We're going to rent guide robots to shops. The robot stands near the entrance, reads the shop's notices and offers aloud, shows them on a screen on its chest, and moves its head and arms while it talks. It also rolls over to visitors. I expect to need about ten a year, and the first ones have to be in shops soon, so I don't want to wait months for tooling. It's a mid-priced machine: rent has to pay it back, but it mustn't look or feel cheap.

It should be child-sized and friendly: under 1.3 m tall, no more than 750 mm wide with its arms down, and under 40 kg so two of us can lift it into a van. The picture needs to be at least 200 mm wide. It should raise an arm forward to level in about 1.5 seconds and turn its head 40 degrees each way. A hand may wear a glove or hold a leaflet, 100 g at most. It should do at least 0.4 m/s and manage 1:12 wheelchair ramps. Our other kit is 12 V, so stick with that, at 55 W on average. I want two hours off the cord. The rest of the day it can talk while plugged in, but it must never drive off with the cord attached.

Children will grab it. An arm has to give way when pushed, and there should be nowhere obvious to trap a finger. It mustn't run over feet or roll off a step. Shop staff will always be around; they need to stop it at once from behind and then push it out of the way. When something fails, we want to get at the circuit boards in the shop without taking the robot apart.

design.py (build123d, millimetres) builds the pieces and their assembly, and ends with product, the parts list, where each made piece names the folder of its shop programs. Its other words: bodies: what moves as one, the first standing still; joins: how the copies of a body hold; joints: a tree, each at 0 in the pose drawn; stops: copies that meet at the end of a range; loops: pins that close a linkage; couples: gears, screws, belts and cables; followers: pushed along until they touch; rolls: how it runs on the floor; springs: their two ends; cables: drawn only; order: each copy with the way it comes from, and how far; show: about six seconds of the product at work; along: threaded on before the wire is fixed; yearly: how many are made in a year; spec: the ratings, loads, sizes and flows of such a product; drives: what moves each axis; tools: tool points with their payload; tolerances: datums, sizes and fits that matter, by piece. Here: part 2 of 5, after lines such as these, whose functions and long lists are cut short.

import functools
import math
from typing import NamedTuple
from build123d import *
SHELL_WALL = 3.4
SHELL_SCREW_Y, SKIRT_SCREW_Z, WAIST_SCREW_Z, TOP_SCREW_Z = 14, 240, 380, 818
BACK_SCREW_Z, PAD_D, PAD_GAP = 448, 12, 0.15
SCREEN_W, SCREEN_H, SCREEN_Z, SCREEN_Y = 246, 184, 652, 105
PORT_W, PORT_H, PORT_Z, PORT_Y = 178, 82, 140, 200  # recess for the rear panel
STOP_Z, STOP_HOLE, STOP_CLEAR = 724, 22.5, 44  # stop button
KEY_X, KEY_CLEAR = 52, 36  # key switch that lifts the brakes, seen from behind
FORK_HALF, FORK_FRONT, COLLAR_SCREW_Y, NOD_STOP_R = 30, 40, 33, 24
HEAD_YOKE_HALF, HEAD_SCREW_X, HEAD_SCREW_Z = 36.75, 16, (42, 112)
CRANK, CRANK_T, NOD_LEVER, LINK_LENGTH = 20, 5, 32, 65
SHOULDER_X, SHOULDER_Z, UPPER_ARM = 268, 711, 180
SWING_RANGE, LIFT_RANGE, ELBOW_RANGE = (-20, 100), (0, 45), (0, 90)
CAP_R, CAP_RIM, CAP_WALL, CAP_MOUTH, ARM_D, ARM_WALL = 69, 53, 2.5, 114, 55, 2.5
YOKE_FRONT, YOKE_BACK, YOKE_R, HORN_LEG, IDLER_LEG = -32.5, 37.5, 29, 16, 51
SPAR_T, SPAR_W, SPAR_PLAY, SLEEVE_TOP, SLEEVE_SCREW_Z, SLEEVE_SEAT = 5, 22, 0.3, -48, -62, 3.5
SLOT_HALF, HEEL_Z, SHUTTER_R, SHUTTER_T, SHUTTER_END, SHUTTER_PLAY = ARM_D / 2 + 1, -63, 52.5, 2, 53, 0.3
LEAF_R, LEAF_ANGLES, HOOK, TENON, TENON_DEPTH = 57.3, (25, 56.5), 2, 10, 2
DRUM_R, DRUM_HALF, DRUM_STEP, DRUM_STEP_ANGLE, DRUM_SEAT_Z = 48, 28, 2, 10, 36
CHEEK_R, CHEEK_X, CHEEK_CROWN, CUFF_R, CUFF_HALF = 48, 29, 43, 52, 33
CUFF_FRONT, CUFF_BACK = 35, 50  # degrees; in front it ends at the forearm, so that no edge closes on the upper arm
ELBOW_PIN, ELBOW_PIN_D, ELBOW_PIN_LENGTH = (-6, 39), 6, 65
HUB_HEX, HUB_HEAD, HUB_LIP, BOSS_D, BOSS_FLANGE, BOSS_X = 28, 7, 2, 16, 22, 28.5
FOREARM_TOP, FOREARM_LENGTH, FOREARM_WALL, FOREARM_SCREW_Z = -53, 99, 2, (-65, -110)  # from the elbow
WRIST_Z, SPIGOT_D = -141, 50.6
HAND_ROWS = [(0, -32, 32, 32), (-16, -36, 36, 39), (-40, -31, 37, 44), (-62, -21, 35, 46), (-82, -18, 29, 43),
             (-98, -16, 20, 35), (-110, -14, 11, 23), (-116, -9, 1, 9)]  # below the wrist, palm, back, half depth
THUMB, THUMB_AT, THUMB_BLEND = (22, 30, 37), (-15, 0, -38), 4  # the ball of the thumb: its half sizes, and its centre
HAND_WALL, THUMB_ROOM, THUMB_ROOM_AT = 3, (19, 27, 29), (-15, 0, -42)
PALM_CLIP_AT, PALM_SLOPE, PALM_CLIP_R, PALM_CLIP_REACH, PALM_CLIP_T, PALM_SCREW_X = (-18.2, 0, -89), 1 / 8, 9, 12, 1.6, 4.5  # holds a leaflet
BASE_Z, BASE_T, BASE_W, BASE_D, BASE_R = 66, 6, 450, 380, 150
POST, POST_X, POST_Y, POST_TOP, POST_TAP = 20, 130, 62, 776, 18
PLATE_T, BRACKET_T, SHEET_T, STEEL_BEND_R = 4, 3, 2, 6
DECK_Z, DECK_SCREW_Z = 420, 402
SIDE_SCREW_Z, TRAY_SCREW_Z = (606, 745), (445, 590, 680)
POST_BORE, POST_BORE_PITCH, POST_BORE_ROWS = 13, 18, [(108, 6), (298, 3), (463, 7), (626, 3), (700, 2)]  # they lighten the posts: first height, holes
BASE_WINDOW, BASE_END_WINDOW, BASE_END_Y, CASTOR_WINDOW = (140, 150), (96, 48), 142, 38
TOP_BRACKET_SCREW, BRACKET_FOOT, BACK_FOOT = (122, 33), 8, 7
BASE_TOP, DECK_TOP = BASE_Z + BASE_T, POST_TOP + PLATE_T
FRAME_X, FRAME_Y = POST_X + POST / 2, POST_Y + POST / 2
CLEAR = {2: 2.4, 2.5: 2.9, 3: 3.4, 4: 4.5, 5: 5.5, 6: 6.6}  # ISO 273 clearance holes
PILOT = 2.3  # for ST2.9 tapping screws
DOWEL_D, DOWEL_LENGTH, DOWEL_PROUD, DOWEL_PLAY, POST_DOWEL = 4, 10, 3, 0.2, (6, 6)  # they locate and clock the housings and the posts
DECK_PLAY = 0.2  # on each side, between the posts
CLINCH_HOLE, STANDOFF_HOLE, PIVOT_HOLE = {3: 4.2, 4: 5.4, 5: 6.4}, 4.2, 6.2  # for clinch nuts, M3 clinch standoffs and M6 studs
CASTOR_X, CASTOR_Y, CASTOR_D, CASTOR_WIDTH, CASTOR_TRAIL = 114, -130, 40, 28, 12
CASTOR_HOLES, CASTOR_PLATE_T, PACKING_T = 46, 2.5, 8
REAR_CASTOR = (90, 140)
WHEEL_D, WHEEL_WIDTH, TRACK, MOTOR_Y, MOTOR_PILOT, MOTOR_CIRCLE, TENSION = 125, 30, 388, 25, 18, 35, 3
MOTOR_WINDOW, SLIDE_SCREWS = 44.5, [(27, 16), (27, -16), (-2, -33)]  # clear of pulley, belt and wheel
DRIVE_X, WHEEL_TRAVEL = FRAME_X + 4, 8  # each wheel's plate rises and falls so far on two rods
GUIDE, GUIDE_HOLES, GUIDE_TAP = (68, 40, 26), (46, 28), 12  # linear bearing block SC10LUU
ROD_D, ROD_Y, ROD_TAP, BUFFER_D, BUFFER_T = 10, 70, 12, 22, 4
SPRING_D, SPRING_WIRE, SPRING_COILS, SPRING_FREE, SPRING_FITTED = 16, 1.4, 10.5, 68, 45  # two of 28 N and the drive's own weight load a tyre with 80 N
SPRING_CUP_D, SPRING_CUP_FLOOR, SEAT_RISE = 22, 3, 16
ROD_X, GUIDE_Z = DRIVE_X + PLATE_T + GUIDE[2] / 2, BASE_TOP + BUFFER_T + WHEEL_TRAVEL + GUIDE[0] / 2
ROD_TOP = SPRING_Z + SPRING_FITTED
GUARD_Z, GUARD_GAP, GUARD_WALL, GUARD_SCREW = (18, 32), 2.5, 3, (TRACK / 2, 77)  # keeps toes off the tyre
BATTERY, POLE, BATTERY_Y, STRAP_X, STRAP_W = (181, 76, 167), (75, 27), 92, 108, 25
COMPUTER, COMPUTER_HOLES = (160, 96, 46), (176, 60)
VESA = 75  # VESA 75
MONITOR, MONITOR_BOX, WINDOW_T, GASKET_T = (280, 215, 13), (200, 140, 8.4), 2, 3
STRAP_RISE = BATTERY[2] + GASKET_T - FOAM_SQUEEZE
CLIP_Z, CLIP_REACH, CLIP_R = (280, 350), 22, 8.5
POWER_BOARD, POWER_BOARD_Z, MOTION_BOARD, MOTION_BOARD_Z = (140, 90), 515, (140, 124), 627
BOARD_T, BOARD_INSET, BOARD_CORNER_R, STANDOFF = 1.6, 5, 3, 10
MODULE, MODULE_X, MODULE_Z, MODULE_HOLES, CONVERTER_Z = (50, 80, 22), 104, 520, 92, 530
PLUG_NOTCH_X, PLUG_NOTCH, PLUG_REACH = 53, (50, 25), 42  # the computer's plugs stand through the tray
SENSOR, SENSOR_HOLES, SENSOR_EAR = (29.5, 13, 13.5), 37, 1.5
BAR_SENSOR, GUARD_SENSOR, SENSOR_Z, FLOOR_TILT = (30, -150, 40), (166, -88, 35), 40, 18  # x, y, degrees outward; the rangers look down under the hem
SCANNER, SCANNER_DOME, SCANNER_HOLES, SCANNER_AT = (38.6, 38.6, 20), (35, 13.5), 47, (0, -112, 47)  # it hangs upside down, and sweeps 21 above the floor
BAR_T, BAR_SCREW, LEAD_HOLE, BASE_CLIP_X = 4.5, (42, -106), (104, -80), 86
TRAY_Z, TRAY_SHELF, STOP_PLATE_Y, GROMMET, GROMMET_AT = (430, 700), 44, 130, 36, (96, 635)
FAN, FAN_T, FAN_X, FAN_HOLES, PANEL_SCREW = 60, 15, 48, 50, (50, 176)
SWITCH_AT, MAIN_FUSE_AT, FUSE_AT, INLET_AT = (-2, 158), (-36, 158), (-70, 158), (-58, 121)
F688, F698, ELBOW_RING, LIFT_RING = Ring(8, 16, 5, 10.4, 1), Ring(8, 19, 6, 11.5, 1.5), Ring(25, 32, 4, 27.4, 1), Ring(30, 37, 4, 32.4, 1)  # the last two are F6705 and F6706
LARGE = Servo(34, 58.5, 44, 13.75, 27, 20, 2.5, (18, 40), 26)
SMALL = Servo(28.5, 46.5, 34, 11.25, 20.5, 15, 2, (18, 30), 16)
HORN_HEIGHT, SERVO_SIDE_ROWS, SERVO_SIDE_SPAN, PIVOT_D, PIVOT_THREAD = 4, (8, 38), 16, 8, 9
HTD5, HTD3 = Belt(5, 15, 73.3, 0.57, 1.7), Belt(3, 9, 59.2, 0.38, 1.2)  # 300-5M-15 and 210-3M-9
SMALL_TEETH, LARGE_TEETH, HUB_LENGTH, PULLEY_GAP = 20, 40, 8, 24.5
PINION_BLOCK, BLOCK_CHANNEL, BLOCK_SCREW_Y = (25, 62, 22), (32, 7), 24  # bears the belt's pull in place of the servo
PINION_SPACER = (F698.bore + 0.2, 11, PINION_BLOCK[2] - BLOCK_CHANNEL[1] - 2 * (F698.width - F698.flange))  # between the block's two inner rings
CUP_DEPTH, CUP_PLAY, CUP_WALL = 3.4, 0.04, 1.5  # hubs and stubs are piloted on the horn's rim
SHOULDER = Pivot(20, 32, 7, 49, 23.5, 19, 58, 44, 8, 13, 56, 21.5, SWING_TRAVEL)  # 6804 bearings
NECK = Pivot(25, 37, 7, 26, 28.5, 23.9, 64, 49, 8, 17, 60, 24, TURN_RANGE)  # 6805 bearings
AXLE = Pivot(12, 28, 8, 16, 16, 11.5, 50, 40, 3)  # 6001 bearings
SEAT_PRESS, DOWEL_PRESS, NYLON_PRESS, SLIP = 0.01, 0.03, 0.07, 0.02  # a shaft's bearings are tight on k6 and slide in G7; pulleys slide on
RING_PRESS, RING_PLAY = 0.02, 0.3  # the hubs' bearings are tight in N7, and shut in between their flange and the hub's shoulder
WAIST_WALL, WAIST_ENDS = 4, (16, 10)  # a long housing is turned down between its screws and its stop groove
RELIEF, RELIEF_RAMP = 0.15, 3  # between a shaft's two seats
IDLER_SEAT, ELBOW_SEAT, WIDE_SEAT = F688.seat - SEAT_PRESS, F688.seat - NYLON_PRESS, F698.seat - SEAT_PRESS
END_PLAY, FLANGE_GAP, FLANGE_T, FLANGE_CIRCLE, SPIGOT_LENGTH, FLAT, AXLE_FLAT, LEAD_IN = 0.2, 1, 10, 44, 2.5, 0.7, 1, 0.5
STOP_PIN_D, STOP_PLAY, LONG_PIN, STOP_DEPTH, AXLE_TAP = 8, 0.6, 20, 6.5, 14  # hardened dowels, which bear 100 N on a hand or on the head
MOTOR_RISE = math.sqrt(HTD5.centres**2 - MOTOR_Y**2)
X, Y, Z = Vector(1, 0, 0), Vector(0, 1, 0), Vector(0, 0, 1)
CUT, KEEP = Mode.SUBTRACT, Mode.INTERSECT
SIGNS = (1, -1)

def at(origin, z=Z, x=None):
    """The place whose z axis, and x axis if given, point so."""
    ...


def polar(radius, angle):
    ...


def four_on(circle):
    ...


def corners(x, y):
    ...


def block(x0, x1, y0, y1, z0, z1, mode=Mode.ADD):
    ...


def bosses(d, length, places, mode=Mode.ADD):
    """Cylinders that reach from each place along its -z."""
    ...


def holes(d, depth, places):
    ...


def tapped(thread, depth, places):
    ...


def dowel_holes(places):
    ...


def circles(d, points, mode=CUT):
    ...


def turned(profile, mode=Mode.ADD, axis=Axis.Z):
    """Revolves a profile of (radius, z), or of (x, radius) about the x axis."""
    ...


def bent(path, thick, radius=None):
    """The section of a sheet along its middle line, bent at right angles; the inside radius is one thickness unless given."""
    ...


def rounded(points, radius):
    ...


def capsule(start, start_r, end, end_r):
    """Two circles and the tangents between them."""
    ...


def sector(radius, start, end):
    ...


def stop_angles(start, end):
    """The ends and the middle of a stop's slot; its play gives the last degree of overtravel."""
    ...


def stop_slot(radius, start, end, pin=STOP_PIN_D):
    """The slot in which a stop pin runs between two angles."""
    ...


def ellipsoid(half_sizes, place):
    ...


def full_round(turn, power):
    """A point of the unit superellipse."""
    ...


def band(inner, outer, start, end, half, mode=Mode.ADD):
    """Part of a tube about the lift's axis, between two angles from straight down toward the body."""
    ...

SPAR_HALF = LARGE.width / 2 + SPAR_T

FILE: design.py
def arm_sleeve():
    """Covers the upper arm. A shutter on each side closes the cap's slot, and its square heel fills the slot from cheek to cheek."""
    bottom, side = DRUM_SEAT_Z - UPPER_ARM, SPAR_W / 2 + SPAR_PLAY
    mouth_x, mouth_z = polar(LEAF_R + SHUTTER_T + SHUTTER_PLAY, -90 - LEAF_ANGLES[0])
    with BuildPart() as part:
        with BuildPart():
            Sphere(CAP_R - CAP_WALL - 1.8, rotation=(90, 0, 0))
            Sphere(CAP_R - CAP_WALL - 3.8, rotation=(90, 0, 0), mode=CUT)
            extrude(Plane.XZ * sector(80, -85, -12), ARM_D / 2 - 1, both=True, mode=KEEP)
        bosses(ARM_D, SLEEVE_TOP - bottom, [at((0, 0, SLEEVE_TOP))])
        block(-ARM_D / 2, 0, -ARM_D / 2, ARM_D / 2, SLEEVE_TOP, HEEL_Z)  # heel, the room for the leaf in it, and the inner shutter with its hook
        band(SHUTTER_R + SHUTTER_T, LEAF_R + SHUTTER_T + SHUTTER_PLAY, LEAF_ANGLES[0], LEAF_ANGLES[1], SLOT_HALF, CUT)
        block(-ARM_D, mouth_x, -SLOT_HALF, SLOT_HALF, mouth_z, SLEEVE_TOP, CUT)
        band(SHUTTER_R - 2, SHUTTER_R + SHUTTER_T, LEAF_ANGLES[0] - 6, LEAF_ANGLES[0] + 10, ARM_D / 2)
        band(SHUTTER_R, SHUTTER_R + SHUTTER_T, LEAF_ANGLES[0], SHUTTER_END, ARM_D / 2)
        band(SHUTTER_R, LEAF_R - SHUTTER_PLAY, SHUTTER_END - HOOK, SHUTTER_END, ARM_D / 2)
        holes(5, ARM_D / 2, [at((-SPAR_HALF, s * SERVO_SIDE_SPAN / 2, -SERVO_SIDE_ROWS[1]), X) for s in SIGNS])  # way in for the lift servo's screws
        holes(ARM_D - 2 * ARM_WALL, SLEEVE_TOP - bottom, [at((0, 0, SLEEVE_TOP - 20))])
        block(-SPAR_HALF, SPAR_HALF + 2 * SPAR_PLAY, -side, side, SLEEVE_TOP + 5, SLEEVE_TOP - 20, CUT)
        block(-15, 15, -19, 19, SLEEVE_TOP, SLEEVE_TOP - 20, CUT)
        block(1 - SPAR_HALF, 0, side + 1.5, 19, SLEEVE_TOP + 5, SLEEVE_TOP - 9, CUT)  # way for the elbow's lead
        holes(CLEAR[3], 10, [at((-ARM_D / 2, 0, SLEEVE_SCREW_Z), -X)])
        holes(7, ARM_D / 2 - SPAR_HALF - SLEEVE_SEAT, [at((-ARM_D / 2, 0, SLEEVE_SCREW_Z), -X)])
        with BuildSketch(Plane.YZ.offset(-ARM_D / 2)):  # notches for the elbow's stop pin
            with Locations((ELBOW_PIN[0], ELBOW_PIN[1] - UPPER_ARM - 3)):
                SlotCenterToCenter(6, ELBOW_PIN_D + 1, rotation=90)
        extrude(amount=ARM_D, mode=CUT)
    return part.part


def make_right_sleeve():
    return arm_sleeve()


def make_left_sleeve():
    with BuildPart() as part:
        add(arm_sleeve())
        mirror(about=Plane.YZ, mode=Mode.REPLACE)
    return part.part


DRUM_PAD = 5


def make_elbow_drum():
    """The front half of the drum that hides the elbow's servo; turned round, it is the rear half."""
    half, step = SPAR_HALF + SPAR_PLAY / 2, -DRUM_R * math.sin(math.radians(DRUM_STEP_ANGLE))
    with BuildPart() as part:
        bosses(2 * DRUM_R, 2 * DRUM_HALF, [at((DRUM_HALF, 0, 0), X)])
        block(-40, 40, -60, 60, -60, step, CUT)
        bosses(2 * (DRUM_R - DRUM_STEP), 2 * (DRUM_HALF - DRUM_STEP), [at((DRUM_HALF - DRUM_STEP, 0, 0), X)])
        with BuildSketch(Plane.YZ):  # the saddle on the spars
            Circle(DRUM_R - DRUM_STEP - 2.5)
            with Locations((0, 23)):
                Rectangle(2 * DRUM_R, DRUM_R, align=(Align.CENTER, Align.MIN), mode=CUT)
        extrude(amount=40, both=True, mode=CUT)
        block(-half, half, -SMALL.width / 2 - 2, SMALL.width / 2 + 2, 0, 60, CUT)
        holes(ARM_D + 0.3, 20, [at((0, 0, DRUM_SEAT_Z + 20))])
        block(-40, 40, -8, 8, DRUM_SEAT_Z, 60, CUT)
        holes(ELBOW_PIN_D + 1, 2 * DRUM_HALF, [at((DRUM_HALF, *ELBOW_PIN), X)])
        screws = [at((s * (SPAR_HALF + DRUM_PAD), -SMALL.face_span / 2, SMALL.face_rows[1]), X * s) for s in SIGNS]
        holes(CLEAR[2.5], DRUM_PAD, screws)
        holes(6, 6, [screw * Pos(0, 0, 6) for screw in screws])
        block(-40, 40, 0, 60, -60, 60, CUT)
    return part.part


PLUG_D, PLUG_SEAT, PLUG_TAP, ELBOW_PIVOT, CHEEK_BOSS_R = 33, 2.6, 6, 12, 20
IDLER_X, HUB_X = -BOSS_X - ELBOW_PIVOT, CHEEK_X + HUB_LIP + HUB_HEAD


def elbow_fork():
    """Two domed cheeks, the cuff between them, and the forearm's spigot."""
    pin_r, pin_angle = math.hypot(*ELBOW_PIN), math.degrees(math.atan2(ELBOW_PIN[1], ELBOW_PIN[0]))
    straight, folded = (pin_angle + angle for angle in ELBOW_RANGE)
    with BuildPart() as part:
        with BuildSketch(Plane.XZ):
            with BuildLine():
                Polyline((CHEEK_CROWN, 0), (CHEEK_X, 0), (CHEEK_X, CHEEK_R), (CHEEK_X + 3, CHEEK_R))
                corner = TangentArc((CHEEK_X + 3, CHEEK_R), (CHEEK_X + 8, CHEEK_R - 4), tangent=(1, 0))
                TangentArc((CHEEK_CROWN, 0), corner @ 1, tangent=(0, 1))
            make_face()
            mirror(about=Plane.YZ)
        revolve(axis=Axis.X)
        with BuildPart(mode=CUT):  # hollows, and the band that is left for the stop's groove
            for s in SIGNS:
                turned([(s * x, r) for x, r in ((CHEEK_X, CHEEK_BOSS_R), (CHEEK_CROWN - 4, CHEEK_BOSS_R), (CHEEK_X + 6, CHEEK_R - 6), (CHEEK_X + 3, CHEEK_R - 3), (CHEEK_X, CHEEK_R - 3))], axis=Axis.X)
            with BuildSketch(Plane.YZ):
                add(sector(CHEEK_R, straight - 25, folded + 25))
                Circle(pin_r - 8, mode=CUT)
            extrude(amount=CHEEK_CROWN, both=True, mode=CUT)
        with BuildSketch(Plane.YZ):  # the groove for the stop pin, and the pin's way in
            add(stop_slot(pin_r, straight, folded, ELBOW_PIN_D))
            with Locations(polar(pin_r, stop_angles(straight, folded)[0])):
                with Locations((-1, 0)):
                    Rectangle(ELBOW_PIN_D + STOP_PLAY + 2, 12, align=(Align.CENTER, Align.MIN))
        extrude(amount=ELBOW_PIN_LENGTH / 2 + 1, both=True, mode=CUT)
        with BuildPart():
            turned([(-CUFF_HALF, CHEEK_R - 2), (-CUFF_HALF, CHEEK_R + 1), (2 - CUFF_HALF, CUFF_R), (CUFF_HALF - 2, CUFF_R), (CUFF_HALF, CHEEK_R + 1), (CUFF_HALF, CHEEK_R - 2)], axis=Axis.X)
            extrude(Plane.YZ * sector(70, -90 - CUFF_FRONT, CUFF_BACK - 90), 40, both=True, mode=KEEP)
            bosses(ARM_D, -40 - FOREARM_TOP, [at((0, 0, -40))])
            holes(2 * (DRUM_R + 0.8), 2 * CHEEK_X, [at((CHEEK_X, 0, 0), X)])
        turned([(0, FOREARM_TOP), (SPIGOT_D / 2, FOREARM_TOP), (SPIGOT_D / 2, FOREARM_TOP - 21), (SPIGOT_D / 2 - 1, FOREARM_TOP - 22), (0, FOREARM_TOP - 22)])
        with BuildSketch(Plane.XY.offset(FOREARM_TOP)):
            Circle(SPIGOT_D / 2 - 3)
            Rectangle(30, SPIGOT_D, mode=KEEP)
        extrude(amount=-22, mode=CUT)
        holes(4, 12, [at((s * SPIGOT_D / 2, 0, FOREARM_SCREW_Z[0]), X * s) for s in SIGNS])
        holes(PLUG_D, 12, [at((HUB_X + 12, 0, 0), X)])  # the hub's well and hexagon
        with BuildSketch(Plane.YZ.offset(HUB_X)):
            RegularPolygon((HUB_HEX - NYLON_PRESS) / 2, 6, major_radius=False, rotation=90)
        extrude(amount=-HUB_HEAD, mode=CUT)
        holes(ELBOW_RING.land, HUB_X - CHEEK_X, [at((HUB_X, 0, 0), X)])
        holes(ELBOW_SEAT, 20, [at((-CHEEK_CROWN - 1, 0, 0), -X)])
        holes(19, 5, [at((IDLER_X + 1.2 - 5, 0, 0), -X)])
    return part.part


def make_right_elbow_fork():
    return elbow_fork()


def make_left_elbow_fork():
    with BuildPart() as part:
        add(elbow_fork())
        mirror(about=Plane.XZ, mode=Mode.REPLACE)
    return part.part


def make_elbow_plug():  # closes the well over the horn's screws
    r, height = PLUG_D / 2 - 0.3, CHEEK_CROWN - HUB_X
    with BuildPart() as part:
        turned([(0, 0), (5, 0), (5, PLUG_SEAT), (r - 1.2, PLUG_SEAT), (r - 1.2, 0.5), (r, 0.5), (r, height - 0.8), (r / 2, height - 0.2), (0, height)])
        holes(CLEAR[3], height, [at((0, 0, height))])
        holes(6.4, height - PLUG_SEAT, [at((0, 0, height))])
    return part.part


FOREARM_HOLES = [at((s * ARM_D / 2, 0, z), X * s) for z in FOREARM_SCREW_Z for s in SIGNS]


def make_forearm_tube():
    with BuildPart() as part:
        with BuildSketch(Plane.XY.offset(FOREARM_TOP)):
            Circle(ARM_D / 2)
            Circle(ARM_D / 2 - FOREARM_WALL, mode=CUT)
        extrude(amount=-FOREARM_LENGTH)
        holes(CLEAR[3], 2 * FOREARM_WALL, FOREARM_HOLES)
    return part.part


def hand_form(wall, start, end):
    outline, depth = Edge.make_spline([r[:3] for r in HAND_ROWS], parameters=list(range(len(HAND_ROWS)))), Edge.make_spline([(r[0], r[3]) for r in HAND_ROWS], parameters=list(range(len(HAND_ROWS))))
    sections = []
    for k in range(17):
        t = (start + (end - start) * k / 16) * (len(HAND_ROWS) - 1)
        (z, palm, back), half_depth = (outline.geom_adaptor().Value(t).Coord(), depth.geom_adaptor().Value(t).Y())
        points = [full_round(math.pi * step / 8, 2.2) for step in range(16)]
        points = [((palm + back) / 2 + ((back - palm) / 2 - wall) * v, (half_depth - wall) * u, z) for u, v in points]
        sections.append(Wire([Edge.make_spline(points, periodic=True, parameters=list(range(17)))]))
    return Solid.make_loft(sections)


PALM_SEAT = at(PALM_CLIP_AT, (-1, 0, -PALM_SLOPE), Y)  # its y axis points to the fingertips
PALM_SCREWS = [Pos(s * PALM_SCREW_X, 0) for s in SIGNS]


def palm_clip_outline():
    return capsule((0, 0), PALM_CLIP_R, (0, PALM_CLIP_REACH), PALM_CLIP_R)


def make_palm_clip():
    """Its free end points to the fingertips, and slopes beneath to let a leaflet in."""
    with BuildPart() as part:
        with BuildSketch():
            add(palm_clip_outline())
        extrude(amount=PALM_CLIP_T)
        fillet(part.edges().group_by(Axis.Z)[-1], 0.5)
        with BuildSketch(Plane.YZ):
            Polygon((14, 0), (22, 0), (22, 0.6), align=None)
        extrude(amount=PALM_CLIP_R + 1, both=True, mode=CUT)
        holes(CLEAR[3], PALM_CLIP_T, [place * Pos(0, 0, PALM_CLIP_T) for place in PALM_SCREWS])
    return part.part


def make_mitten():
    """Its origin lies in the wrist's rim, and its palm faces -x."""
    seat, top = FOREARM_TOP - FOREARM_LENGTH - WRIST_Z, FOREARM_SCREW_Z[1] - WRIST_Z + 9
    with BuildPart() as part:
        add(hand_form(0, 0, 1))
        add(ellipsoid(THUMB, Pos(THUMB_AT)))
        fillet(part.edges(Select.NEW), THUMB_BLEND)
        with BuildSketch(PALM_SEAT):  # a flat for the clip
            add(palm_clip_outline())
        extrude(amount=-5)
        add(hand_form(HAND_WALL, 0.14, 0.8), mode=CUT)
        add(ellipsoid(THUMB_ROOM, Pos(THUMB_ROOM_AT)), mode=CUT)
        bosses(7, 10, [PALM_SEAT * place * Pos(0, 0, -1) for place in PALM_SCREWS])
        holes(PILOT, 9, [PALM_SEAT * place for place in PALM_SCREWS])
        holes(ARM_D + 6, -seat, [at((0, 0, 0))])
        turned([(0, seat), (SPIGOT_D / 2, seat), (SPIGOT_D / 2, top - 1), (SPIGOT_D / 2 - 1, top), (0, top)])
        with BuildSketch(Plane.XY.offset(top)):
            Circle(SPIGOT_D / 2 - 3)
            Rectangle(30, SPIGOT_D, mode=KEEP)
        extrude(amount=-top - 20, mode=CUT)
        holes(4, 12, [at((s * SPIGOT_D / 2, 0, FOREARM_SCREW_Z[1] - WRIST_Z), X * s) for s in SIGNS])
    return part.part


# ---------------------------------------------------------------- Frame

POSTS = corners(POST_X, POST_Y)
POST_SEATS = [Pos(x, y) * Rot(0, 0, 180 if x > 0 else 0) for x, y in POSTS]
CASTORS = [(s * x, y) for x, y in ((CASTOR_X, CASTOR_Y), REAR_CASTOR) for s in SIGNS]
CASTOR_SCREWS = [(x + u, y + v) for x, y in CASTORS for u, v in corners(CASTOR_HOLES / 2, CASTOR_HOLES / 2)]
STRAP_SCREWS, PANEL_SCREWS, LEAD_HOLES, BASE_CLIP_SCREWS = ([(s * x, y) for s in SIGNS] for x, y in ((STRAP_X, BATTERY_Y), PANEL_SCREW, LEAD_HOLE, (BASE_CLIP_X, 0)))
RODS, GUARD_SCREWS = corners(ROD_X, ROD_Y), corners(*GUARD_SCREW)
BAR_SCREWS = [(x, s * BAR_SCREW[1]) for s in SIGNS for x in (BAR_SCREW[0], -BAR_SCREW[0])]
TYRE_X = (TRACK - WHEEL_WIDTH) / 2


def make_base_plate():
    with BuildPart() as part:
        with BuildSketch():
            RectangleRounded(BASE_W, BASE_D, BASE_R)
            for inner, width in ((TYRE_X - 3, WHEEL_D + 7), (FRAME_X, 92), (DRIVE_X - AXLE.length - 5, AXLE.barrel + 12)):  # room for wheel, belt and axle housing
                with Locations((inner + BASE_W / 2, 0), (-inner - BASE_W / 2, 0)):
                    RectangleRounded(BASE_W, width, 5, mode=CUT)
            RectangleRounded(*BASE_WINDOW, 20, mode=CUT)
            with Locations((0, BASE_END_Y), (0, -BASE_END_Y)):
                RectangleRounded(*BASE_END_WINDOW, 12, mode=CUT)
            circles(CASTOR_WINDOW, CASTORS)
            circles(CLEAR[6], POSTS)
            circles(CLEAR[5], RODS)
            circles(DOWEL_D + DOWEL_PLAY, [seat * Pos(*POST_DOWEL) for seat in POST_SEATS])
            circles(SHOULDER.bore, LEAD_HOLES)
            circles(5, CASTOR_SCREWS + STRAP_SCREWS + PANEL_SCREWS + BAR_SCREWS + GUARD_SCREWS + BASE_CLIP_SCREWS)
        extrude(amount=BASE_T)
    return part.part


def ranger_seat(x, y, heading):
    return Pos(x, y, SENSOR_Z) * Rot(0, 0, heading) * Rot(FLOOR_TILT, 0, 0) * at((0, 0, 0), -Y, X)


def ranger_screws(seats):
    return [seat * Pos(s * SENSOR_HOLES / 2, 0) for seat in seats for s in SIGNS]


def ranger_pads(seats):
    with Locations(*seats):
        Box(SENSOR_HOLES + 9, 14, 12, align=(Align.CENTER, Align.CENTER, Align.MAX))
    holes(PILOT, 10, ranger_screws(seats))


BAR_SEATS = [ranger_seat(s * BAR_SENSOR[0], BAR_SENSOR[1], s * BAR_SENSOR[2]) for s in SIGNS]
GUARD_SEATS = [ranger_seat(*GUARD_SENSOR), ranger_seat(GUARD_SENSOR[0], -GUARD_SENSOR[1], 180 - GUARD_SENSOR[2])]
SCANNER_SEAT = at(SCANNER_AT, -Z, X)
SCANNER_SCREWS = [SCANNER_SEAT * Pos(s * SCANNER_HOLES / 2, 0) for s in SIGNS]


def make_sensor_bar():
    """Hangs between a pair of castors: its scanner looks for feet across the robot's whole width, and its rangers at the floor ahead of each castor."""
    (x, y, heading), under = BAR_SENSOR, BASE_Z - BAR_T
    half = [(BAR_SCREW[0] + 8, BAR_SCREW[1] + 8), (BAR_SCREW[0] + 8, y + 16), (x / 2, y - 16)]
    with BuildPart() as part:
        with BuildSketch(Plane.XY.offset(under)):
            add(rounded([*[(-u, v) for u, v in half], *half[::-1]], 5))
            with Locations((0, SCANNER_AT[1] - 22)):
                SlotOverall(36, 22, mode=CUT)
        extrude(amount=BAR_T)
        with BuildSketch(Plane.XY.offset(SENSOR_Z + 5)):
            with Locations(*[Pos(s * x, y) * Rot(0, 0, s * heading) * Pos(0, 4) for s in SIGNS]):
                Rectangle(SENSOR[0], 6)
        extrude(amount=under - SENSOR_Z - 5)
        with BuildSketch(Plane.XY.offset(SCANNER_AT[2])):
            with Locations(SCANNER_AT[:2]):
                SlotCenterToCenter(SCANNER_HOLES, 10)
        extrude(amount=under - SCANNER_AT[2])
        ranger_pads(BAR_SEATS)
        holes(PILOT, 10, SCANNER_SCREWS)
        holes(CLEAR[5], BAR_T, [at((*p, BASE_Z)) for p in BAR_SCREWS[:2]])
    return part.part


def make_wheel_guard():
    """A fender under the hem, round the tyre at +x; its rangers look at the floor ahead of the tyre and behind it."""
    (low, high), (x, y) = GUARD_Z, GUARD_SCREW
    outer, end = TYRE_X + WHEEL_WIDTH + GUARD_GAP + GUARD_WALL, y - 6
    with BuildPart() as part:
        with BuildSketch(Plane.XY.offset(low)):
            with Locations((outer / 2, 0)):
                RectangleRounded(outer, 2 * end, 14)
                RectangleRounded(outer - 2 * GUARD_WALL, 2 * (end - GUARD_WALL), 14 - GUARD_WALL, mode=CUT)
            Rectangle(2 * (TYRE_X - 3), 2 * y, mode=CUT)
        extrude(amount=high - low)
        for s in SIGNS:
            block(TYRE_X - 3, x + 6, s * (end - GUARD_WALL), s * (end + 3), low, SENSOR_Z + 8)
        tops = [at((x, s * y, BASE_Z)) for s in SIGNS]
        bosses(14, BASE_Z - low, tops)
        ranger_pads(GUARD_SEATS)
        holes(CLEAR[5], BAR_T, tops)
        holes(10.4, BASE_Z, [top * Pos(0, 0, -BAR_T) for top in tops])
    return part.part


SEAT_SCREWS = [at((FRAME_X + BRACKET_T, s * POST_Y, ROD_TOP + SEAT_RISE), X) for s in SIGNS]


def make_spring_seat():
    """An angle across two posts, which holds the upper ends of a wheel's rods and springs."""
    x, z = FRAME_X + BRACKET_T / 2, ROD_TOP + BRACKET_T / 2
    with BuildPart() as part:
        extrude(Plane.XZ * bent([(ROD_X + SPRING_CUP_D / 2 + 1, z), (x, z), (x, ROD_TOP + SEAT_RISE + 10)], BRACKET_T), ROD_Y + SPRING_CUP_D / 2 + 1, both=True)
        holes(CLEAR[5], BRACKET_T, [*SEAT_SCREWS, *(at((*p, ROD_TOP + BRACKET_T)) for p in RODS[:2])])
    return part.part


def make_spring_cup():
    """Stands on a guide block and seats the spring; its rim meets the spring seat at the top of the wheel's travel."""
    bore, well, r, top = ROD_D / 2 + 0.4, SPRING_D / 2 + 0.6, SPRING_CUP_D / 2, SPRING_FITTED - WHEEL_TRAVEL
    with BuildPart() as part:
        turned([(bore, -SPRING_CUP_FLOOR), (r, -SPRING_CUP_FLOOR), (r, top), (well + LEAD_IN, top), (well, top - LEAD_IN), (well, 0), (bore, 0)])
    return part.part


def make_wheel_spring():
    return sleeve(SPRING_D - 2 * SPRING_WIRE, SPRING_D, SPRING_FITTED)


def make_castor_packing():
    with BuildPart() as part:
        with BuildSketch():
            RectangleRounded(CASTOR_HOLES + 23, CASTOR_HOLES + 23, 11)
            circles(CLEAR[6], corners(CASTOR_HOLES / 2, CASTOR_HOLES / 2))
            circles(CASTOR_WINDOW, [(0, 0)])
        extrude(amount=-PACKING_T)
    return part.part


POST_ENDS, POST_DECK_HOLE = [at((0, 0, POST_TOP)), at((0, 0, BASE_TOP), -Z)], at((0, POST / 2, DECK_SCREW_Z), Y)
POST_DOWEL_HOLE = at((*POST_DOWEL, BASE_TOP), -Z)
POST_CROSS_HOLES = [*(at((POST / 2, 0, z), X) for z in (ROD_TOP + SEAT_RISE, SKIRT_SCREW_Z, WAIST_SCREW_Z, *SIDE_SCREW_Z)),
                    *(at((0, POST / 2, z), Y) for z in (*CLIP_Z, *TRAY_SCREW_Z))]
POST_BORES = [at((0, POST / 2, first + POST_BORE_PITCH * k), Y) for first, count in POST_BORE_ROWS for k in range(count)]


def make_post():
    """Its heights count from the floor; all four are alike."""
    with BuildPart() as part:
        with BuildSketch(Plane.XY.offset(BASE_TOP)):
            Rectangle(POST, POST)
        extrude(amount=POST_TOP - BASE_TOP)
        tapped(6, POST_TAP, POST_ENDS)
        holes(5, POST, POST_CROSS_HOLES)
        holes(CLEAR[5], POST, [POST_DECK_HOLE])
        holes(POST_BORE, POST, POST_BORES)
        dowel_holes([POST_DOWEL_HOLE])
    return part.part


def servo_openings(belt, servo):
    """Slots for a servo and its pinion block, which stand at -x of the shaft and slide together to tension the belt."""
    with BuildSketch() as openings:
        with Locations((-belt.centres, 0)):
            SlotCenterToCenter(TENSION, servo.horn + 2 * CUP_WALL + 1)
            with Locations((0, BLOCK_SCREW_Y), (0, -BLOCK_SCREW_Y)):
                SlotCenterToCenter(TENSION, CLEAR[5])
        with Locations(*[(-belt.centres - row, s * servo.face_span / 2) for row in servo.face_rows for s in SIGNS]):
            SlotCenterToCenter(TENSION, CLEAR[2.5])
    return openings.sketch


def housing_dowels(pivot, turn=0):
    """Two dowels, a quarter turn apart, let a housing go on one way only."""
    return [polar(pivot.circle / 2, turn + angle) for angle in (0, 90)]


def make_side_plate():
    """About the shoulder's axis, with x upward; turned over, it serves the right arm."""
    low, high = SIDE_SCREW_Z[0] - SHOULDER_Z - 20, SIDE_SCREW_Z[1] - SHOULDER_Z + 11
    with BuildPart() as part:
        with BuildSketch():
            with Locations(((low + high) / 2, 0)):
                RectangleRounded(high - low, 2 * FRAME_Y, 6)
            circles(SHOULDER.seat - 4, [(0, 0)])
            circles(CLEAR[5], four_on(SHOULDER.circle) + [(z - SHOULDER_Z, s * POST_Y) for z in SIDE_SCREW_Z for s in SIGNS])
            circles(DOWEL_D + DOWEL_PLAY, housing_dowels(SHOULDER))
            add(servo_openings(HTD5, LARGE), mode=CUT)
        extrude(amount=-PLATE_T)
    return part.part


def make_top_deck():
    with BuildPart() as part:
        with BuildSketch():
            RectangleRounded(2 * FRAME_X, 2 * FRAME_Y, 4)
            circles(NECK.seat - 4, [(0, 0)])
            circles(CLEAR[5], four_on(NECK.circle))
            circles(CLEAR[6], POSTS)
            circles(4, corners(*TOP_BRACKET_SCREW))
            circles(DOWEL_D + DOWEL_PLAY, housing_dowels(NECK, 90))
            add(servo_openings(HTD3, SMALL), mode=CUT)
            with Locations((76, 0)):
                RectangleRounded(60, 90, 12, mode=CUT)
            with Locations((-88, 42), (-88, -42)):
                RectangleRounded(36, 28, 8, mode=CUT)
        extrude(amount=-PLATE_T)
    return part.part


GUIDE_CENTRES = [(GUIDE_Z - WHEEL_D / 2, s * ROD_Y) for s in SIGNS]
GUIDE_SCREWS = corners(GUIDE_HOLES[0] / 2, GUIDE_HOLES[1] / 2)


def make_drive_plate():
    """About the wheel's axis, with x upward; it carries wheel, belt and motor, and rides on two guide blocks."""
    low, high = (GUIDE_CENTRES[0][0] + s * GUIDE[0] / 2 for s in (-1, 1))
    foot, wing, top = AXLE.barrel / 2 + 4, ROD_Y + GUIDE[1] / 2 + 1, MOTOR_RISE + SLIDE_SCREWS[0][0] + 9
    half = [(-foot, foot), (low, foot), (low, wing), (high, wing), (top, ROD_Y - GUIDE[1] / 2)]
    with BuildPart() as part:
        with BuildSketch():
            add(rounded([*[(x, -y) for x, y in half], *half[::-1]], 5))
            circles(AXLE.seat - 4, [(0, 0)])
            circles(CLEAR[5], four_on(AXLE.circle) + [(x + u, y + v) for x, y in GUIDE_CENTRES for u, v in GUIDE_SCREWS])
            circles(DOWEL_D + DOWEL_PLAY, housing_dowels(AXLE))
            with Locations((MOTOR_RISE, MOTOR_Y)):
                SlotCenterToCenter(TENSION, MOTOR_WINDOW, mode=CUT)
                with Locations(*SLIDE_SCREWS):
                    SlotCenterToCenter(TENSION, CLEAR[5], mode=CUT)
        extrude(amount=-PLATE_T)
    return part.part


def make_motor_slide():
    """Carries the wheel motor, and is locked with the belt on."""
    with BuildPart() as part:
        with BuildSketch():
            add(rounded([(-22, 24), (-22, -20), (-10, -41), (6, -41), (35, -22), (35, 24)], 6))
            circles(MOTOR_PILOT + 0.2, [(0, 0)])
            circles(CLEAR[4], four_on(MOTOR_CIRCLE))
            circles(5, SLIDE_SCREWS)
        extrude(amount=PLATE_T)
    return part.part


DECK_HALF, COMPUTER_SCREWS = POST_Y - POST / 2 - DECK_PLAY, corners(COMPUTER_HOLES[0] / 2, COMPUTER_HOLES[1] / 2)
DECK_NUTS = [at((x, y, DECK_SCREW_Z - DECK_Z), Y * (-1 if y > 0 else 1)) for x, y in corners(POST_X, DECK_HALF - BRACKET_T)]


def make_middle_deck():
    side, drop = DECK_HALF - BRACKET_T / 2, DECK_SCREW_Z - DECK_Z - 10
    with BuildPart() as part:
        extrude(Plane.YZ * bent([(-side, drop), (-side, -BRACKET_T / 2), (side, -BRACKET_T / 2), (side, drop)], BRACKET_T), FRAME_X, both=True)
        with BuildSketch():
            RectangleRounded(COMPUTER[0] - 16, COMPUTER_HOLES[1] + 6, 12)
        extrude(amount=-BRACKET_T, mode=CUT)
        holes(CLINCH_HOLE[5], BRACKET_T, DECK_NUTS)
        holes(CLINCH_HOLE[4], BRACKET_T, [at((*p, 0)) for p in COMPUTER_SCREWS])
    return part.part


def board_holes(size):
    return corners(size[0] / 2 - BOARD_INSET, size[1] / 2 - BOARD_INSET)


STANDOFFS = [(x, z + y) for size, z in ((POWER_BOARD, POWER_BOARD_Z), (MOTION_BOARD, MOTION_BOARD_Z)) for x, y in board_holes(size)]
MODULE_SCREWS = [(x, MODULE_Z + y) for x, y in corners(MODULE_X, MODULE_HOLES / 2)]
TRAY_SCREWS = [(s * POST_X, z) for s in SIGNS for z in TRAY_SCREW_Z[::2]]
TRAY_NUTS = MODULE_SCREWS + [(s * 16, BACK_SCREW_Z) for s in SIGNS]
CONVERTER_SCREWS = [(s * MODULE_HOLES / 2, CONVERTER_Z) for s in SIGNS]


def make_tray():
    """Seen from behind, with y upward from the floor; its tab carries the stop button and the key switch."""
    low, high, middle, reach = *TRAY_Z, BRACKET_T / 2, STOP_PLATE_Y - FRAME_Y
    with BuildPart() as part:
        tab = bent([(high - 10, middle), (high + 5, middle), (high + 5, reach - middle), (STOP_Z + 24, reach - middle)], BRACKET_T)
        extrude(Plane.YZ.offset(-TRAY_SHELF / 2) * tab, KEY_X + TRAY_SHELF, dir=X)
        with BuildSketch():
            with Locations((0, (low + high) / 2)):
                RectangleRounded(2 * FRAME_X, high - low, 6)
            with Locations((PLUG_NOTCH_X, low), (-PLUG_NOTCH_X, low)):
                RectangleRounded(PLUG_NOTCH[0], 2 * PLUG_NOTCH[1], 5, mode=CUT)
        extrude(amount=BRACKET_T)
        with BuildSketch():
            with Locations((0, MOTION_BOARD_Z - 4)):  # the screen's screws are reached through this window and the two holes above it
                RectangleRounded(104, 80, 10)
            with Locations((MODULE_X, MODULE_Z), (-MODULE_X, MODULE_Z)):
                RectangleRounded(34, 64, 8)
            with Locations((0, POWER_BOARD_Z - 20)):
                RectangleRounded(104, 36, 10)
            circles(9, [(s * VESA / 2, SCREEN_Z + VESA / 2) for s in SIGNS], Mode.ADD)
            circles(CLEAR[5], TRAY_SCREWS, Mode.ADD)
            circles(STANDOFF_HOLE, STANDOFFS, Mode.ADD)
            circles(CLINCH_HOLE[4], TRAY_NUTS + CONVERTER_SCREWS, Mode.ADD)
            circles(GROMMET, [(s * GROMMET_AT[0], GROMMET_AT[1]) for s in SIGNS], Mode.ADD)
        extrude(amount=BRACKET_T, mode=CUT)
        holes(STOP_HOLE, BRACKET_T, [at((x, STOP_Z + 2, reach)) for x in (0, KEY_X)])
    return part.part


SCREEN_SCREWS = [(s * POST_X, z) for s in SIGNS for z in TRAY_SCREW_Z[1:]]


def make_screen_bracket():
    low, high = TRAY_SCREW_Z[1] - 12, SCREEN_Z + VESA / 2 + 14
    with BuildPart() as part:
        with BuildSketch():
            with Locations((0, (low + high) / 2)):
                RectangleRounded(2 * FRAME_X, high - low, 6)
                with GridLocations(170, 0, 2, 1):
                    RectangleRounded(56, 84, 10, mode=CUT)
            circles(CLEAR[5], SCREEN_SCREWS)
            circles(CLEAR[4], [(x, SCREEN_Z + z) for x, z in corners(VESA / 2, VESA / 2)])
            circles(50, [(0, SCREEN_Z)])
        extrude(amount=BRACKET_T)
    return part.part


def make_screen_window():
    with BuildPart() as part:
        with BuildSketch():
            RectangleRounded(SCREEN_W + 18, SCREEN_H + 18, 4)
        extrude(amount=WINDOW_T)
    return part.part


def make_screen_gasket():
    with BuildPart() as part:
        with BuildSketch():
            RectangleRounded(SCREEN_W + 16, SCREEN_H + 16, 4)
            RectangleRounded(SCREEN_W - 2, SCREEN_H - 2, 5, mode=CUT)
        extrude(amount=GASKET_T)
    return part.part


PANEL_Y = PORT_Y - SHELL_WALL - 0.5
FAN_SCREWS = [(FAN_X + x, PORT_Z + z) for x, z in corners(FAN_HOLES / 2, FAN_HOLES / 2)]

def make_rear_panel():
    """Seen from behind, with y upward from the floor and its outer face at z = 0."""
    middle, low, high = SHEET_T / 2, PORT_Z - PORT_H / 2 - 4, PORT_Z + PORT_H / 2 + 4
    with BuildPart() as part:
        extrude(Plane.YZ * bent([(BASE_TOP + middle, PANEL_SCREW[1] - PANEL_Y - 10), (BASE_TOP + middle, -middle), (low, -middle)], SHEET_T), PANEL_SCREW[0] + 12, both=True)
        with BuildSketch():
            with Locations((0, PORT_Z)):
                RectangleRounded(PORT_W + 8, high - low, 5)
            circles(12.2, [SWITCH_AT, MAIN_FUSE_AT, FUSE_AT, INLET_AT])
            circles(CLEAR[4], FAN_SCREWS)
            for row in range(-3, 4):
                with Locations((FAN_X, PORT_Z + 7 * row)):
                    SlotOverall(round(2 * math.sqrt(27**2 - (7 * row) ** 2)), 4, mode=CUT)
        extrude(amount=-SHEET_T)
        holes(CLEAR[5], SHEET_T, [at((x, BASE_TOP + SHEET_T, y - PANEL_Y), Y) for x, y in PANEL_SCREWS])
    return part.part


def make_battery_tray():
    side, middle = BATTERY[1] / 2 + 0.5 + SHEET_T / 2, SHEET_T / 2
    with BuildPart() as part:
        extrude(Plane.YZ * bent([(-side, 18), (-side, middle), (side, middle), (side, 18)], SHEET_T), BATTERY[0] / 2 - 6, both=True)
        with BuildSketch():
            RectangleRounded(2 * STRAP_X + 18, STRAP_W, 4)
            circles(CLEAR[5], [(x, y - BATTERY_Y) for x, y in STRAP_SCREWS])
        extrude(amount=SHEET_T)
    return part.part


STRAP_HALF = [(STRAP_X + 9, SHEET_T / 2), (BATTERY[0] / 2 + 0.5 + SHEET_T / 2, SHEET_T / 2), (BATTERY[0] / 2 + 0.5 + SHEET_T / 2, STRAP_RISE + SHEET_T / 2)]
STRAP_PATH, STRAP_HOLES = [*STRAP_HALF, *[(-x, z) for x, z in STRAP_HALF[::-1]]], [at((x, 0, SHEET_T)) for x, _ in STRAP_SCREWS]


def make_battery_strap():
    with BuildPart() as part:
        extrude(Plane.XZ * bent(STRAP_PATH, SHEET_T), STRAP_W / 2, both=True)
        holes(CLEAR[5], SHEET_T, STRAP_HOLES)
    return part.part


def make_battery_pad():
    with BuildPart() as part:
        with BuildSketch():
            RectangleRounded(BATTERY[0] - 11, STRAP_W - 2, 3)
        extrude(amount=GASKET_T)
    return part.part


def circuit_board(size):
    with BuildPart() as part:
        with BuildSketch():
            RectangleRounded(*size, BOARD_CORNER_R)
            circles(3.2, board_holes(size))
        extrude(amount=BOARD_T)
    return part.part


def make_power_board():
    return circuit_board(POWER_BOARD)


def make_motion_board():
    return circuit_board(MOTION_BOARD)


# ---------------------------------------------------------------- Turned pieces, with z = 0 at the housing's face on its plate

def housing_outside(pivot):
    r = pivot.barrel / 2
    return [(r - LEAD_IN, 0), (r, LEAD_IN), (r, pivot.length - LEAD_IN), (r - LEAD_IN, pivot.length)]


def housing_inside(pivot):
    r, floor = (pivot.seat + SLIP) / 2, 2 * pivot.width + pivot.span + END_PLAY
    return [(r + LEAD_IN, 0), (r, LEAD_IN), (r, floor), (r - 2, floor), (r - 2, pivot.length)]


def housing_threads(pivot):
    """Thread, depth and places of the screws from the plate."""
    return 5, 11, [at((*p, 0), -Z) for p in four_on(pivot.circle)]


def housing_waist(pivot):
    """Its radius, and its two ends."""
    return pivot.seat / 2 + WAIST_WALL, WAIST_ENDS[0], pivot.length - WAIST_ENDS[1]


def housing(pivot):
    with BuildPart() as part:
        turned(housing_outside(pivot) + housing_inside(pivot)[::-1])
        tapped(*housing_threads(pivot))
        dowel_holes([at((*p, 0), -Z) for p in housing_dowels(pivot)])
        if pivot.travel:
            r, start, end = housing_waist(pivot)
            turned([(r, start), (pivot.barrel, start), (pivot.barrel, end), (r, end)], CUT)
            extrude(Plane.XY.offset(pivot.length) * stop_slot(pivot.stop_r, *pivot.travel), STOP_DEPTH, dir=-Z, mode=CUT)
    return part.part


def make_shoulder_housing():
    return housing(SHOULDER)


def make_neck_housing():
    return housing(NECK)


def make_axle_housing():
    return housing(AXLE)


def sleeve(bore, outside, length):
    with BuildPart() as part:
        turned([(bore / 2, 0), (outside / 2, 0), (outside / 2, length), (bore / 2, length)])
    return part.part


def spacer_sizes(pivot):
    return pivot.shaft + 0.2, pivot.collar, pivot.span


def make_shoulder_spacer():
    return sleeve(*spacer_sizes(SHOULDER))


def make_neck_spacer():
    return sleeve(*spacer_sizes(NECK))


def make_axle_spacer():
    return sleeve(*spacer_sizes(AXLE))


def make_pinion_spacer():
    return sleeve(*PINION_SPACER)


def pulley_length(belt):
    return HUB_LENGTH + belt.width + 5


def shaft_tail(belt):
    return -PLATE_T - PULLEY_GAP - pulley_length(belt) - 1


def clip_sizes(pivot):
    """Thickness and groove width of the DIN 471 circlip."""
    return (1.2, 1.3) if pivot.shaft > 18 else (1, 1.1)


def seat_radii(pivot):
    """Under the pulley, and under the bearings."""
    return (pivot.shaft - SLIP) / 2, (pivot.shaft + SEAT_PRESS) / 2


def shaft_profile(pivot, belt):
    """From the pulley's end to the pilot for the yoke; the two seats meet where the circlip's groove is cut."""
    (free, tight), tail, seat, flange = seat_radii(pivot), shaft_tail(belt), 2 * pivot.width + pivot.span, pivot.length + FLANGE_GAP
    top, pilot = flange + FLANGE_T, pivot.bore / 2 + 2.5
    return [(free - LEAD_IN, tail), (free, tail + LEAD_IN), (free, -1), (tight, -0.4), (tight, seat), (pivot.collar / 2, seat), (pivot.collar / 2, flange),
            (pivot.flange / 2, flange), (pivot.flange / 2, top), (pilot, top), (pilot, top + SPIGOT_LENGTH - LEAD_IN), (pilot - LEAD_IN, top + SPIGOT_LENGTH)]


def relief_profile(pivot):
    """Frees the shaft between its two seats, so that a bearing is pressed over no more than these."""
    tight, start, end = seat_radii(pivot)[1], pivot.width + 0.5, pivot.width + pivot.span - 0.5
    return [(tight, start), (tight - RELIEF, start + RELIEF_RAMP), (tight - RELIEF, end - RELIEF_RAMP), (tight, end)]


def cut_relief(pivot):
    profile = relief_profile(pivot)
    turned([(pivot.shaft, profile[0][1]), *profile, (pivot.shaft, profile[-1][1])], CUT)


def flange_places(pivot):
    """Of the yoke's screws, and of the stop pin."""
    face = pivot.length + FLANGE_GAP + FLANGE_T
    return [at((*p, face)) for p in four_on(FLANGE_CIRCLE)], at((pivot.stop_r, 0, face))


def hollow_shaft(pivot, belt):
    profile = shaft_profile(pivot, belt)
    tail, end, groove = profile[0][1], profile[-1][1], clip_sizes(pivot)[1]
    with BuildPart() as part:
        turned([(pivot.bore / 2, tail), *profile, (pivot.bore / 2, end)])
        turned([(pivot.groove / 2, -groove), (pivot.shaft, -groove), (pivot.shaft, 0), (pivot.groove / 2, 0)], CUT)
        block(pivot.shaft / 2 - FLAT, pivot.shaft, -10, 10, tail, tail + HUB_LENGTH + 2, CUT)
        cut_relief(pivot)
        screws, pin = flange_places(pivot)
        holes(4, FLANGE_T, screws)
        holes(STOP_PIN_D - DOWEL_PRESS, FLANGE_T, [pin])
    return part.part


def make_shoulder_shaft():
    return hollow_shaft(SHOULDER, HTD5)


def make_neck_shaft():
    return hollow_shaft(NECK, HTD3)


AXLE_COLLAR, AXLE_END = -PLATE_T - 2, DRIVE_X - TRACK / 2 - WHEEL_WIDTH / 2 + 0.5


def axle_profile():
    (free, tight), end = seat_radii(AXLE), AXLE.length + 1
    return [(free - LEAD_IN, AXLE_END), (free, AXLE_END + LEAD_IN), (free, AXLE_COLLAR), (AXLE.collar / 2, AXLE_COLLAR), (AXLE.collar / 2, 0), (tight, 0),
            (tight, end - LEAD_IN), (tight - LEAD_IN, end)]


def make_axle():
    profile, seat = axle_profile(), 2 * AXLE.width + AXLE.span
    with BuildPart() as part:
        turned([(0, AXLE_END), *profile, (0, profile[-1][1])])
        turned([(AXLE.groove / 2, seat), (AXLE.shaft, seat), (AXLE.shaft, seat + clip_sizes(AXLE)[1]), (AXLE.groove / 2, seat + clip_sizes(AXLE)[1])], CUT)
        cut_relief(AXLE)
        block(AXLE.shaft / 2 - AXLE_FLAT, AXLE.shaft, -10, 10, AXLE_END, AXLE_COLLAR - 1, CUT)
        tapped(5, AXLE_TAP, [at((0, 0, AXLE_END), -Z)])
    return part.part


def pinion_bore(belt):
    return 8 if belt is HTD5 else 6


def cup_profile(servo):
    """The recess that takes a servo's horn, from its mouth to its floor at z = 0."""
    r = (servo.horn + CUP_PLAY) / 2
    return [(r + 0.3, -CUP_DEPTH), (r, 0.3 - CUP_DEPTH), (r, 0)]


STUB_COLLAR = PLATE_T + BLOCK_CHANNEL[1] - HORN_HEIGHT - F698.flange - 0.3


def stub_profile(servo, belt):
    """From the pulley's end, over the journal for two bearings, to the cup."""
    r, journal, end = (pinion_bore(belt) - SLIP) / 2, (F698.bore - SLIP) / 2, PULLEY_GAP + pulley_length(belt) + 1
    shoulder = [(r, PULLEY_GAP), (journal - 0.3, PULLEY_GAP), (journal, PULLEY_GAP - 0.3)] if r < journal else []
    return [(r - LEAD_IN, end), (r, end - LEAD_IN), *shoulder, (journal, STUB_COLLAR), (journal + 1.2, STUB_COLLAR), (journal + 1.2, BRACKET_T),
            (servo.horn / 2 + CUP_WALL, BRACKET_T), (servo.horn / 2 + CUP_WALL, -CUP_DEPTH)]


def horn_stub(servo, belt):
    """Carries the small pulley, and takes only its torque from the servo's horn."""
    profile = stub_profile(servo, belt)
    end = profile[0][1]
    with BuildPart() as part:
        turned([(0, end), *profile, *cup_profile(servo), (0, 0)])
        block(pinion_bore(belt) / 2 - FLAT, 10, -5, 5, end - HUB_LENGTH - 2, end, CUT)
        holes(servo.horn_screw + 0.2, BRACKET_T, [at((*p, BRACKET_T)) for p in four_on(servo.horn_circle)])
    return part.part


def make_shoulder_stub():
    return horn_stub(LARGE, HTD5)


def make_neck_stub():
    return horn_stub(SMALL, HTD3)


BLOCK_SCREWS = [at((0, s * BLOCK_SCREW_Y, 0), -Z) for s in SIGNS]
BLOCK_TAP = 11


def make_pinion_block():
    """Bridges a servo's horn, and holds the stub's two bearings. With pulley and shim off it slides from the stub, and frees the servo."""
    with BuildPart() as part:
        Box(*PINION_BLOCK, align=(Align.CENTER, Align.CENTER, Align.MIN))
        Box(PINION_BLOCK[0], *BLOCK_CHANNEL, align=(Align.CENTER, Align.CENTER, Align.MIN), mode=CUT)
        holes(WIDE_SEAT, PINION_BLOCK[2], [at((0, 0, PINION_BLOCK[2]))])
        tapped(5, BLOCK_TAP, BLOCK_SCREWS)
    return part.part


LIFT_HUB_T, ELBOW_HUB_T = -YOKE_FRONT - BRACKET_T - LARGE.depth / 2 - HORN_HEIGHT, HUB_X - SMALL.depth / 2 - HORN_HEIGHT


def hub_profile(ring, end):
    """The journal, from the cup's mouth, and the shoulder behind the bearing's inner ring."""
    r, land, shoulder = (ring.bore - SLIP) / 2, ring.land / 2 - 0.3, SPAR_T + ring.flange + RING_PLAY - HORN_HEIGHT
    return [(r - 0.3, -CUP_DEPTH), (r, 0.3 - CUP_DEPTH), (r, shoulder), (land, shoulder), (land, end)]


def make_lift_hub():
    """Lies between horn and yoke, and runs in the lift's front bearing."""
    with BuildPart() as part:
        turned([(0, 0), *cup_profile(LARGE)[::-1], *hub_profile(LIFT_RING, LIFT_HUB_T), (0, LIFT_HUB_T)])
        holes(LARGE.horn_screw + 0.2, LIFT_HUB_T, [at((*p, LIFT_HUB_T)) for p in four_on(LARGE.horn_circle)])
    return part.part


def make_elbow_hub():
    """Screwed to the horn metal on metal, it runs in the spar's bearing and turns the fork by its hexagon."""
    neck = ELBOW_HUB_T - HUB_HEAD
    with BuildPart() as part:
        turned([(0, 0), *cup_profile(SMALL)[::-1], *hub_profile(ELBOW_RING, neck), (0, neck)])
        with BuildSketch(Plane.XY.offset(neck)):
            RegularPolygon(HUB_HEX / 2, 6, major_radius=False)
        extrude(amount=HUB_HEAD)
        holes(SMALL.horn_screw + 0.2, ELBOW_HUB_T, [at((*p, ELBOW_HUB_T)) for p in four_on(SMALL.horn_circle)])
        tapped(3, PLUG_TAP, [at((0, 0, ELBOW_HUB_T))])
    return part.part


def boss_profile():
    """From the end in the spar to the face for the pivot; z = 0 lies on the spar."""
    r, end = (BOSS_D + SLIP) / 2, 0.2 - SPAR_T
    return [(r - LEAD_IN, end), (r, end + LEAD_IN), (r, 0), (BOSS_FLANGE / 2, 0), (BOSS_FLANGE / 2, BOSS_X - SPAR_HALF)]


def make_pivot_boss():
    """Pressed into the inner spar, it takes the elbow's pivot screw close to its bearing."""
    profile = boss_profile()
    with BuildPart() as part:
        turned([(3, profile[0][1]), *profile, (3, profile[-1][1])])
    return part.part


CRANK_X = HEAD_YOKE_HALF - BRACKET_T + HORN_HEIGHT
LINK_X = CRANK_X + CRANK_T + 1.8
BUSH_BORE, CRANK_BUSH_FOOT, ANCHOR_BUSH_FOOT = 4.2, LINK_X - CRANK_X - CRANK_T, LINK_X - FORK_HALF


def bush_profile(foot):
    return [(2.7, foot + BRACKET_T + 0.2), (2.98, foot + BRACKET_T - 0.1), (2.98, foot), (4.5, foot), (4.5, 0)]


def link_bush(foot):
    with BuildPart() as part:
        turned([(BUSH_BORE / 2, foot + BRACKET_T + 0.2), *bush_profile(foot), (BUSH_BORE / 2, 0)])
    return part.part


def make_crank_bush():
    return link_bush(CRANK_BUSH_FOOT)


def make_anchor_bush():
    return link_bush(ANCHOR_BUSH_FOOT)


# ---------------------------------------------------------------- Yokes, spars and links

def u_section(half, base, end, thick, radius=None):
    """A U that is half wide on each side, from its base's outer face to the ends of its legs."""
    side, middle = half - thick / 2, base + math.copysign(thick / 2, end - base)
    return bent([(-side, end), (-side, middle), (side, middle), (side, end)], thick, radius)


def flange_holes(pivot, place):
    holes(pivot.bore + 5.3, BRACKET_T, [place])
    holes(CLEAR[4], BRACKET_T, [place * Pos(*p) for p in four_on(FLANGE_CIRCLE)])
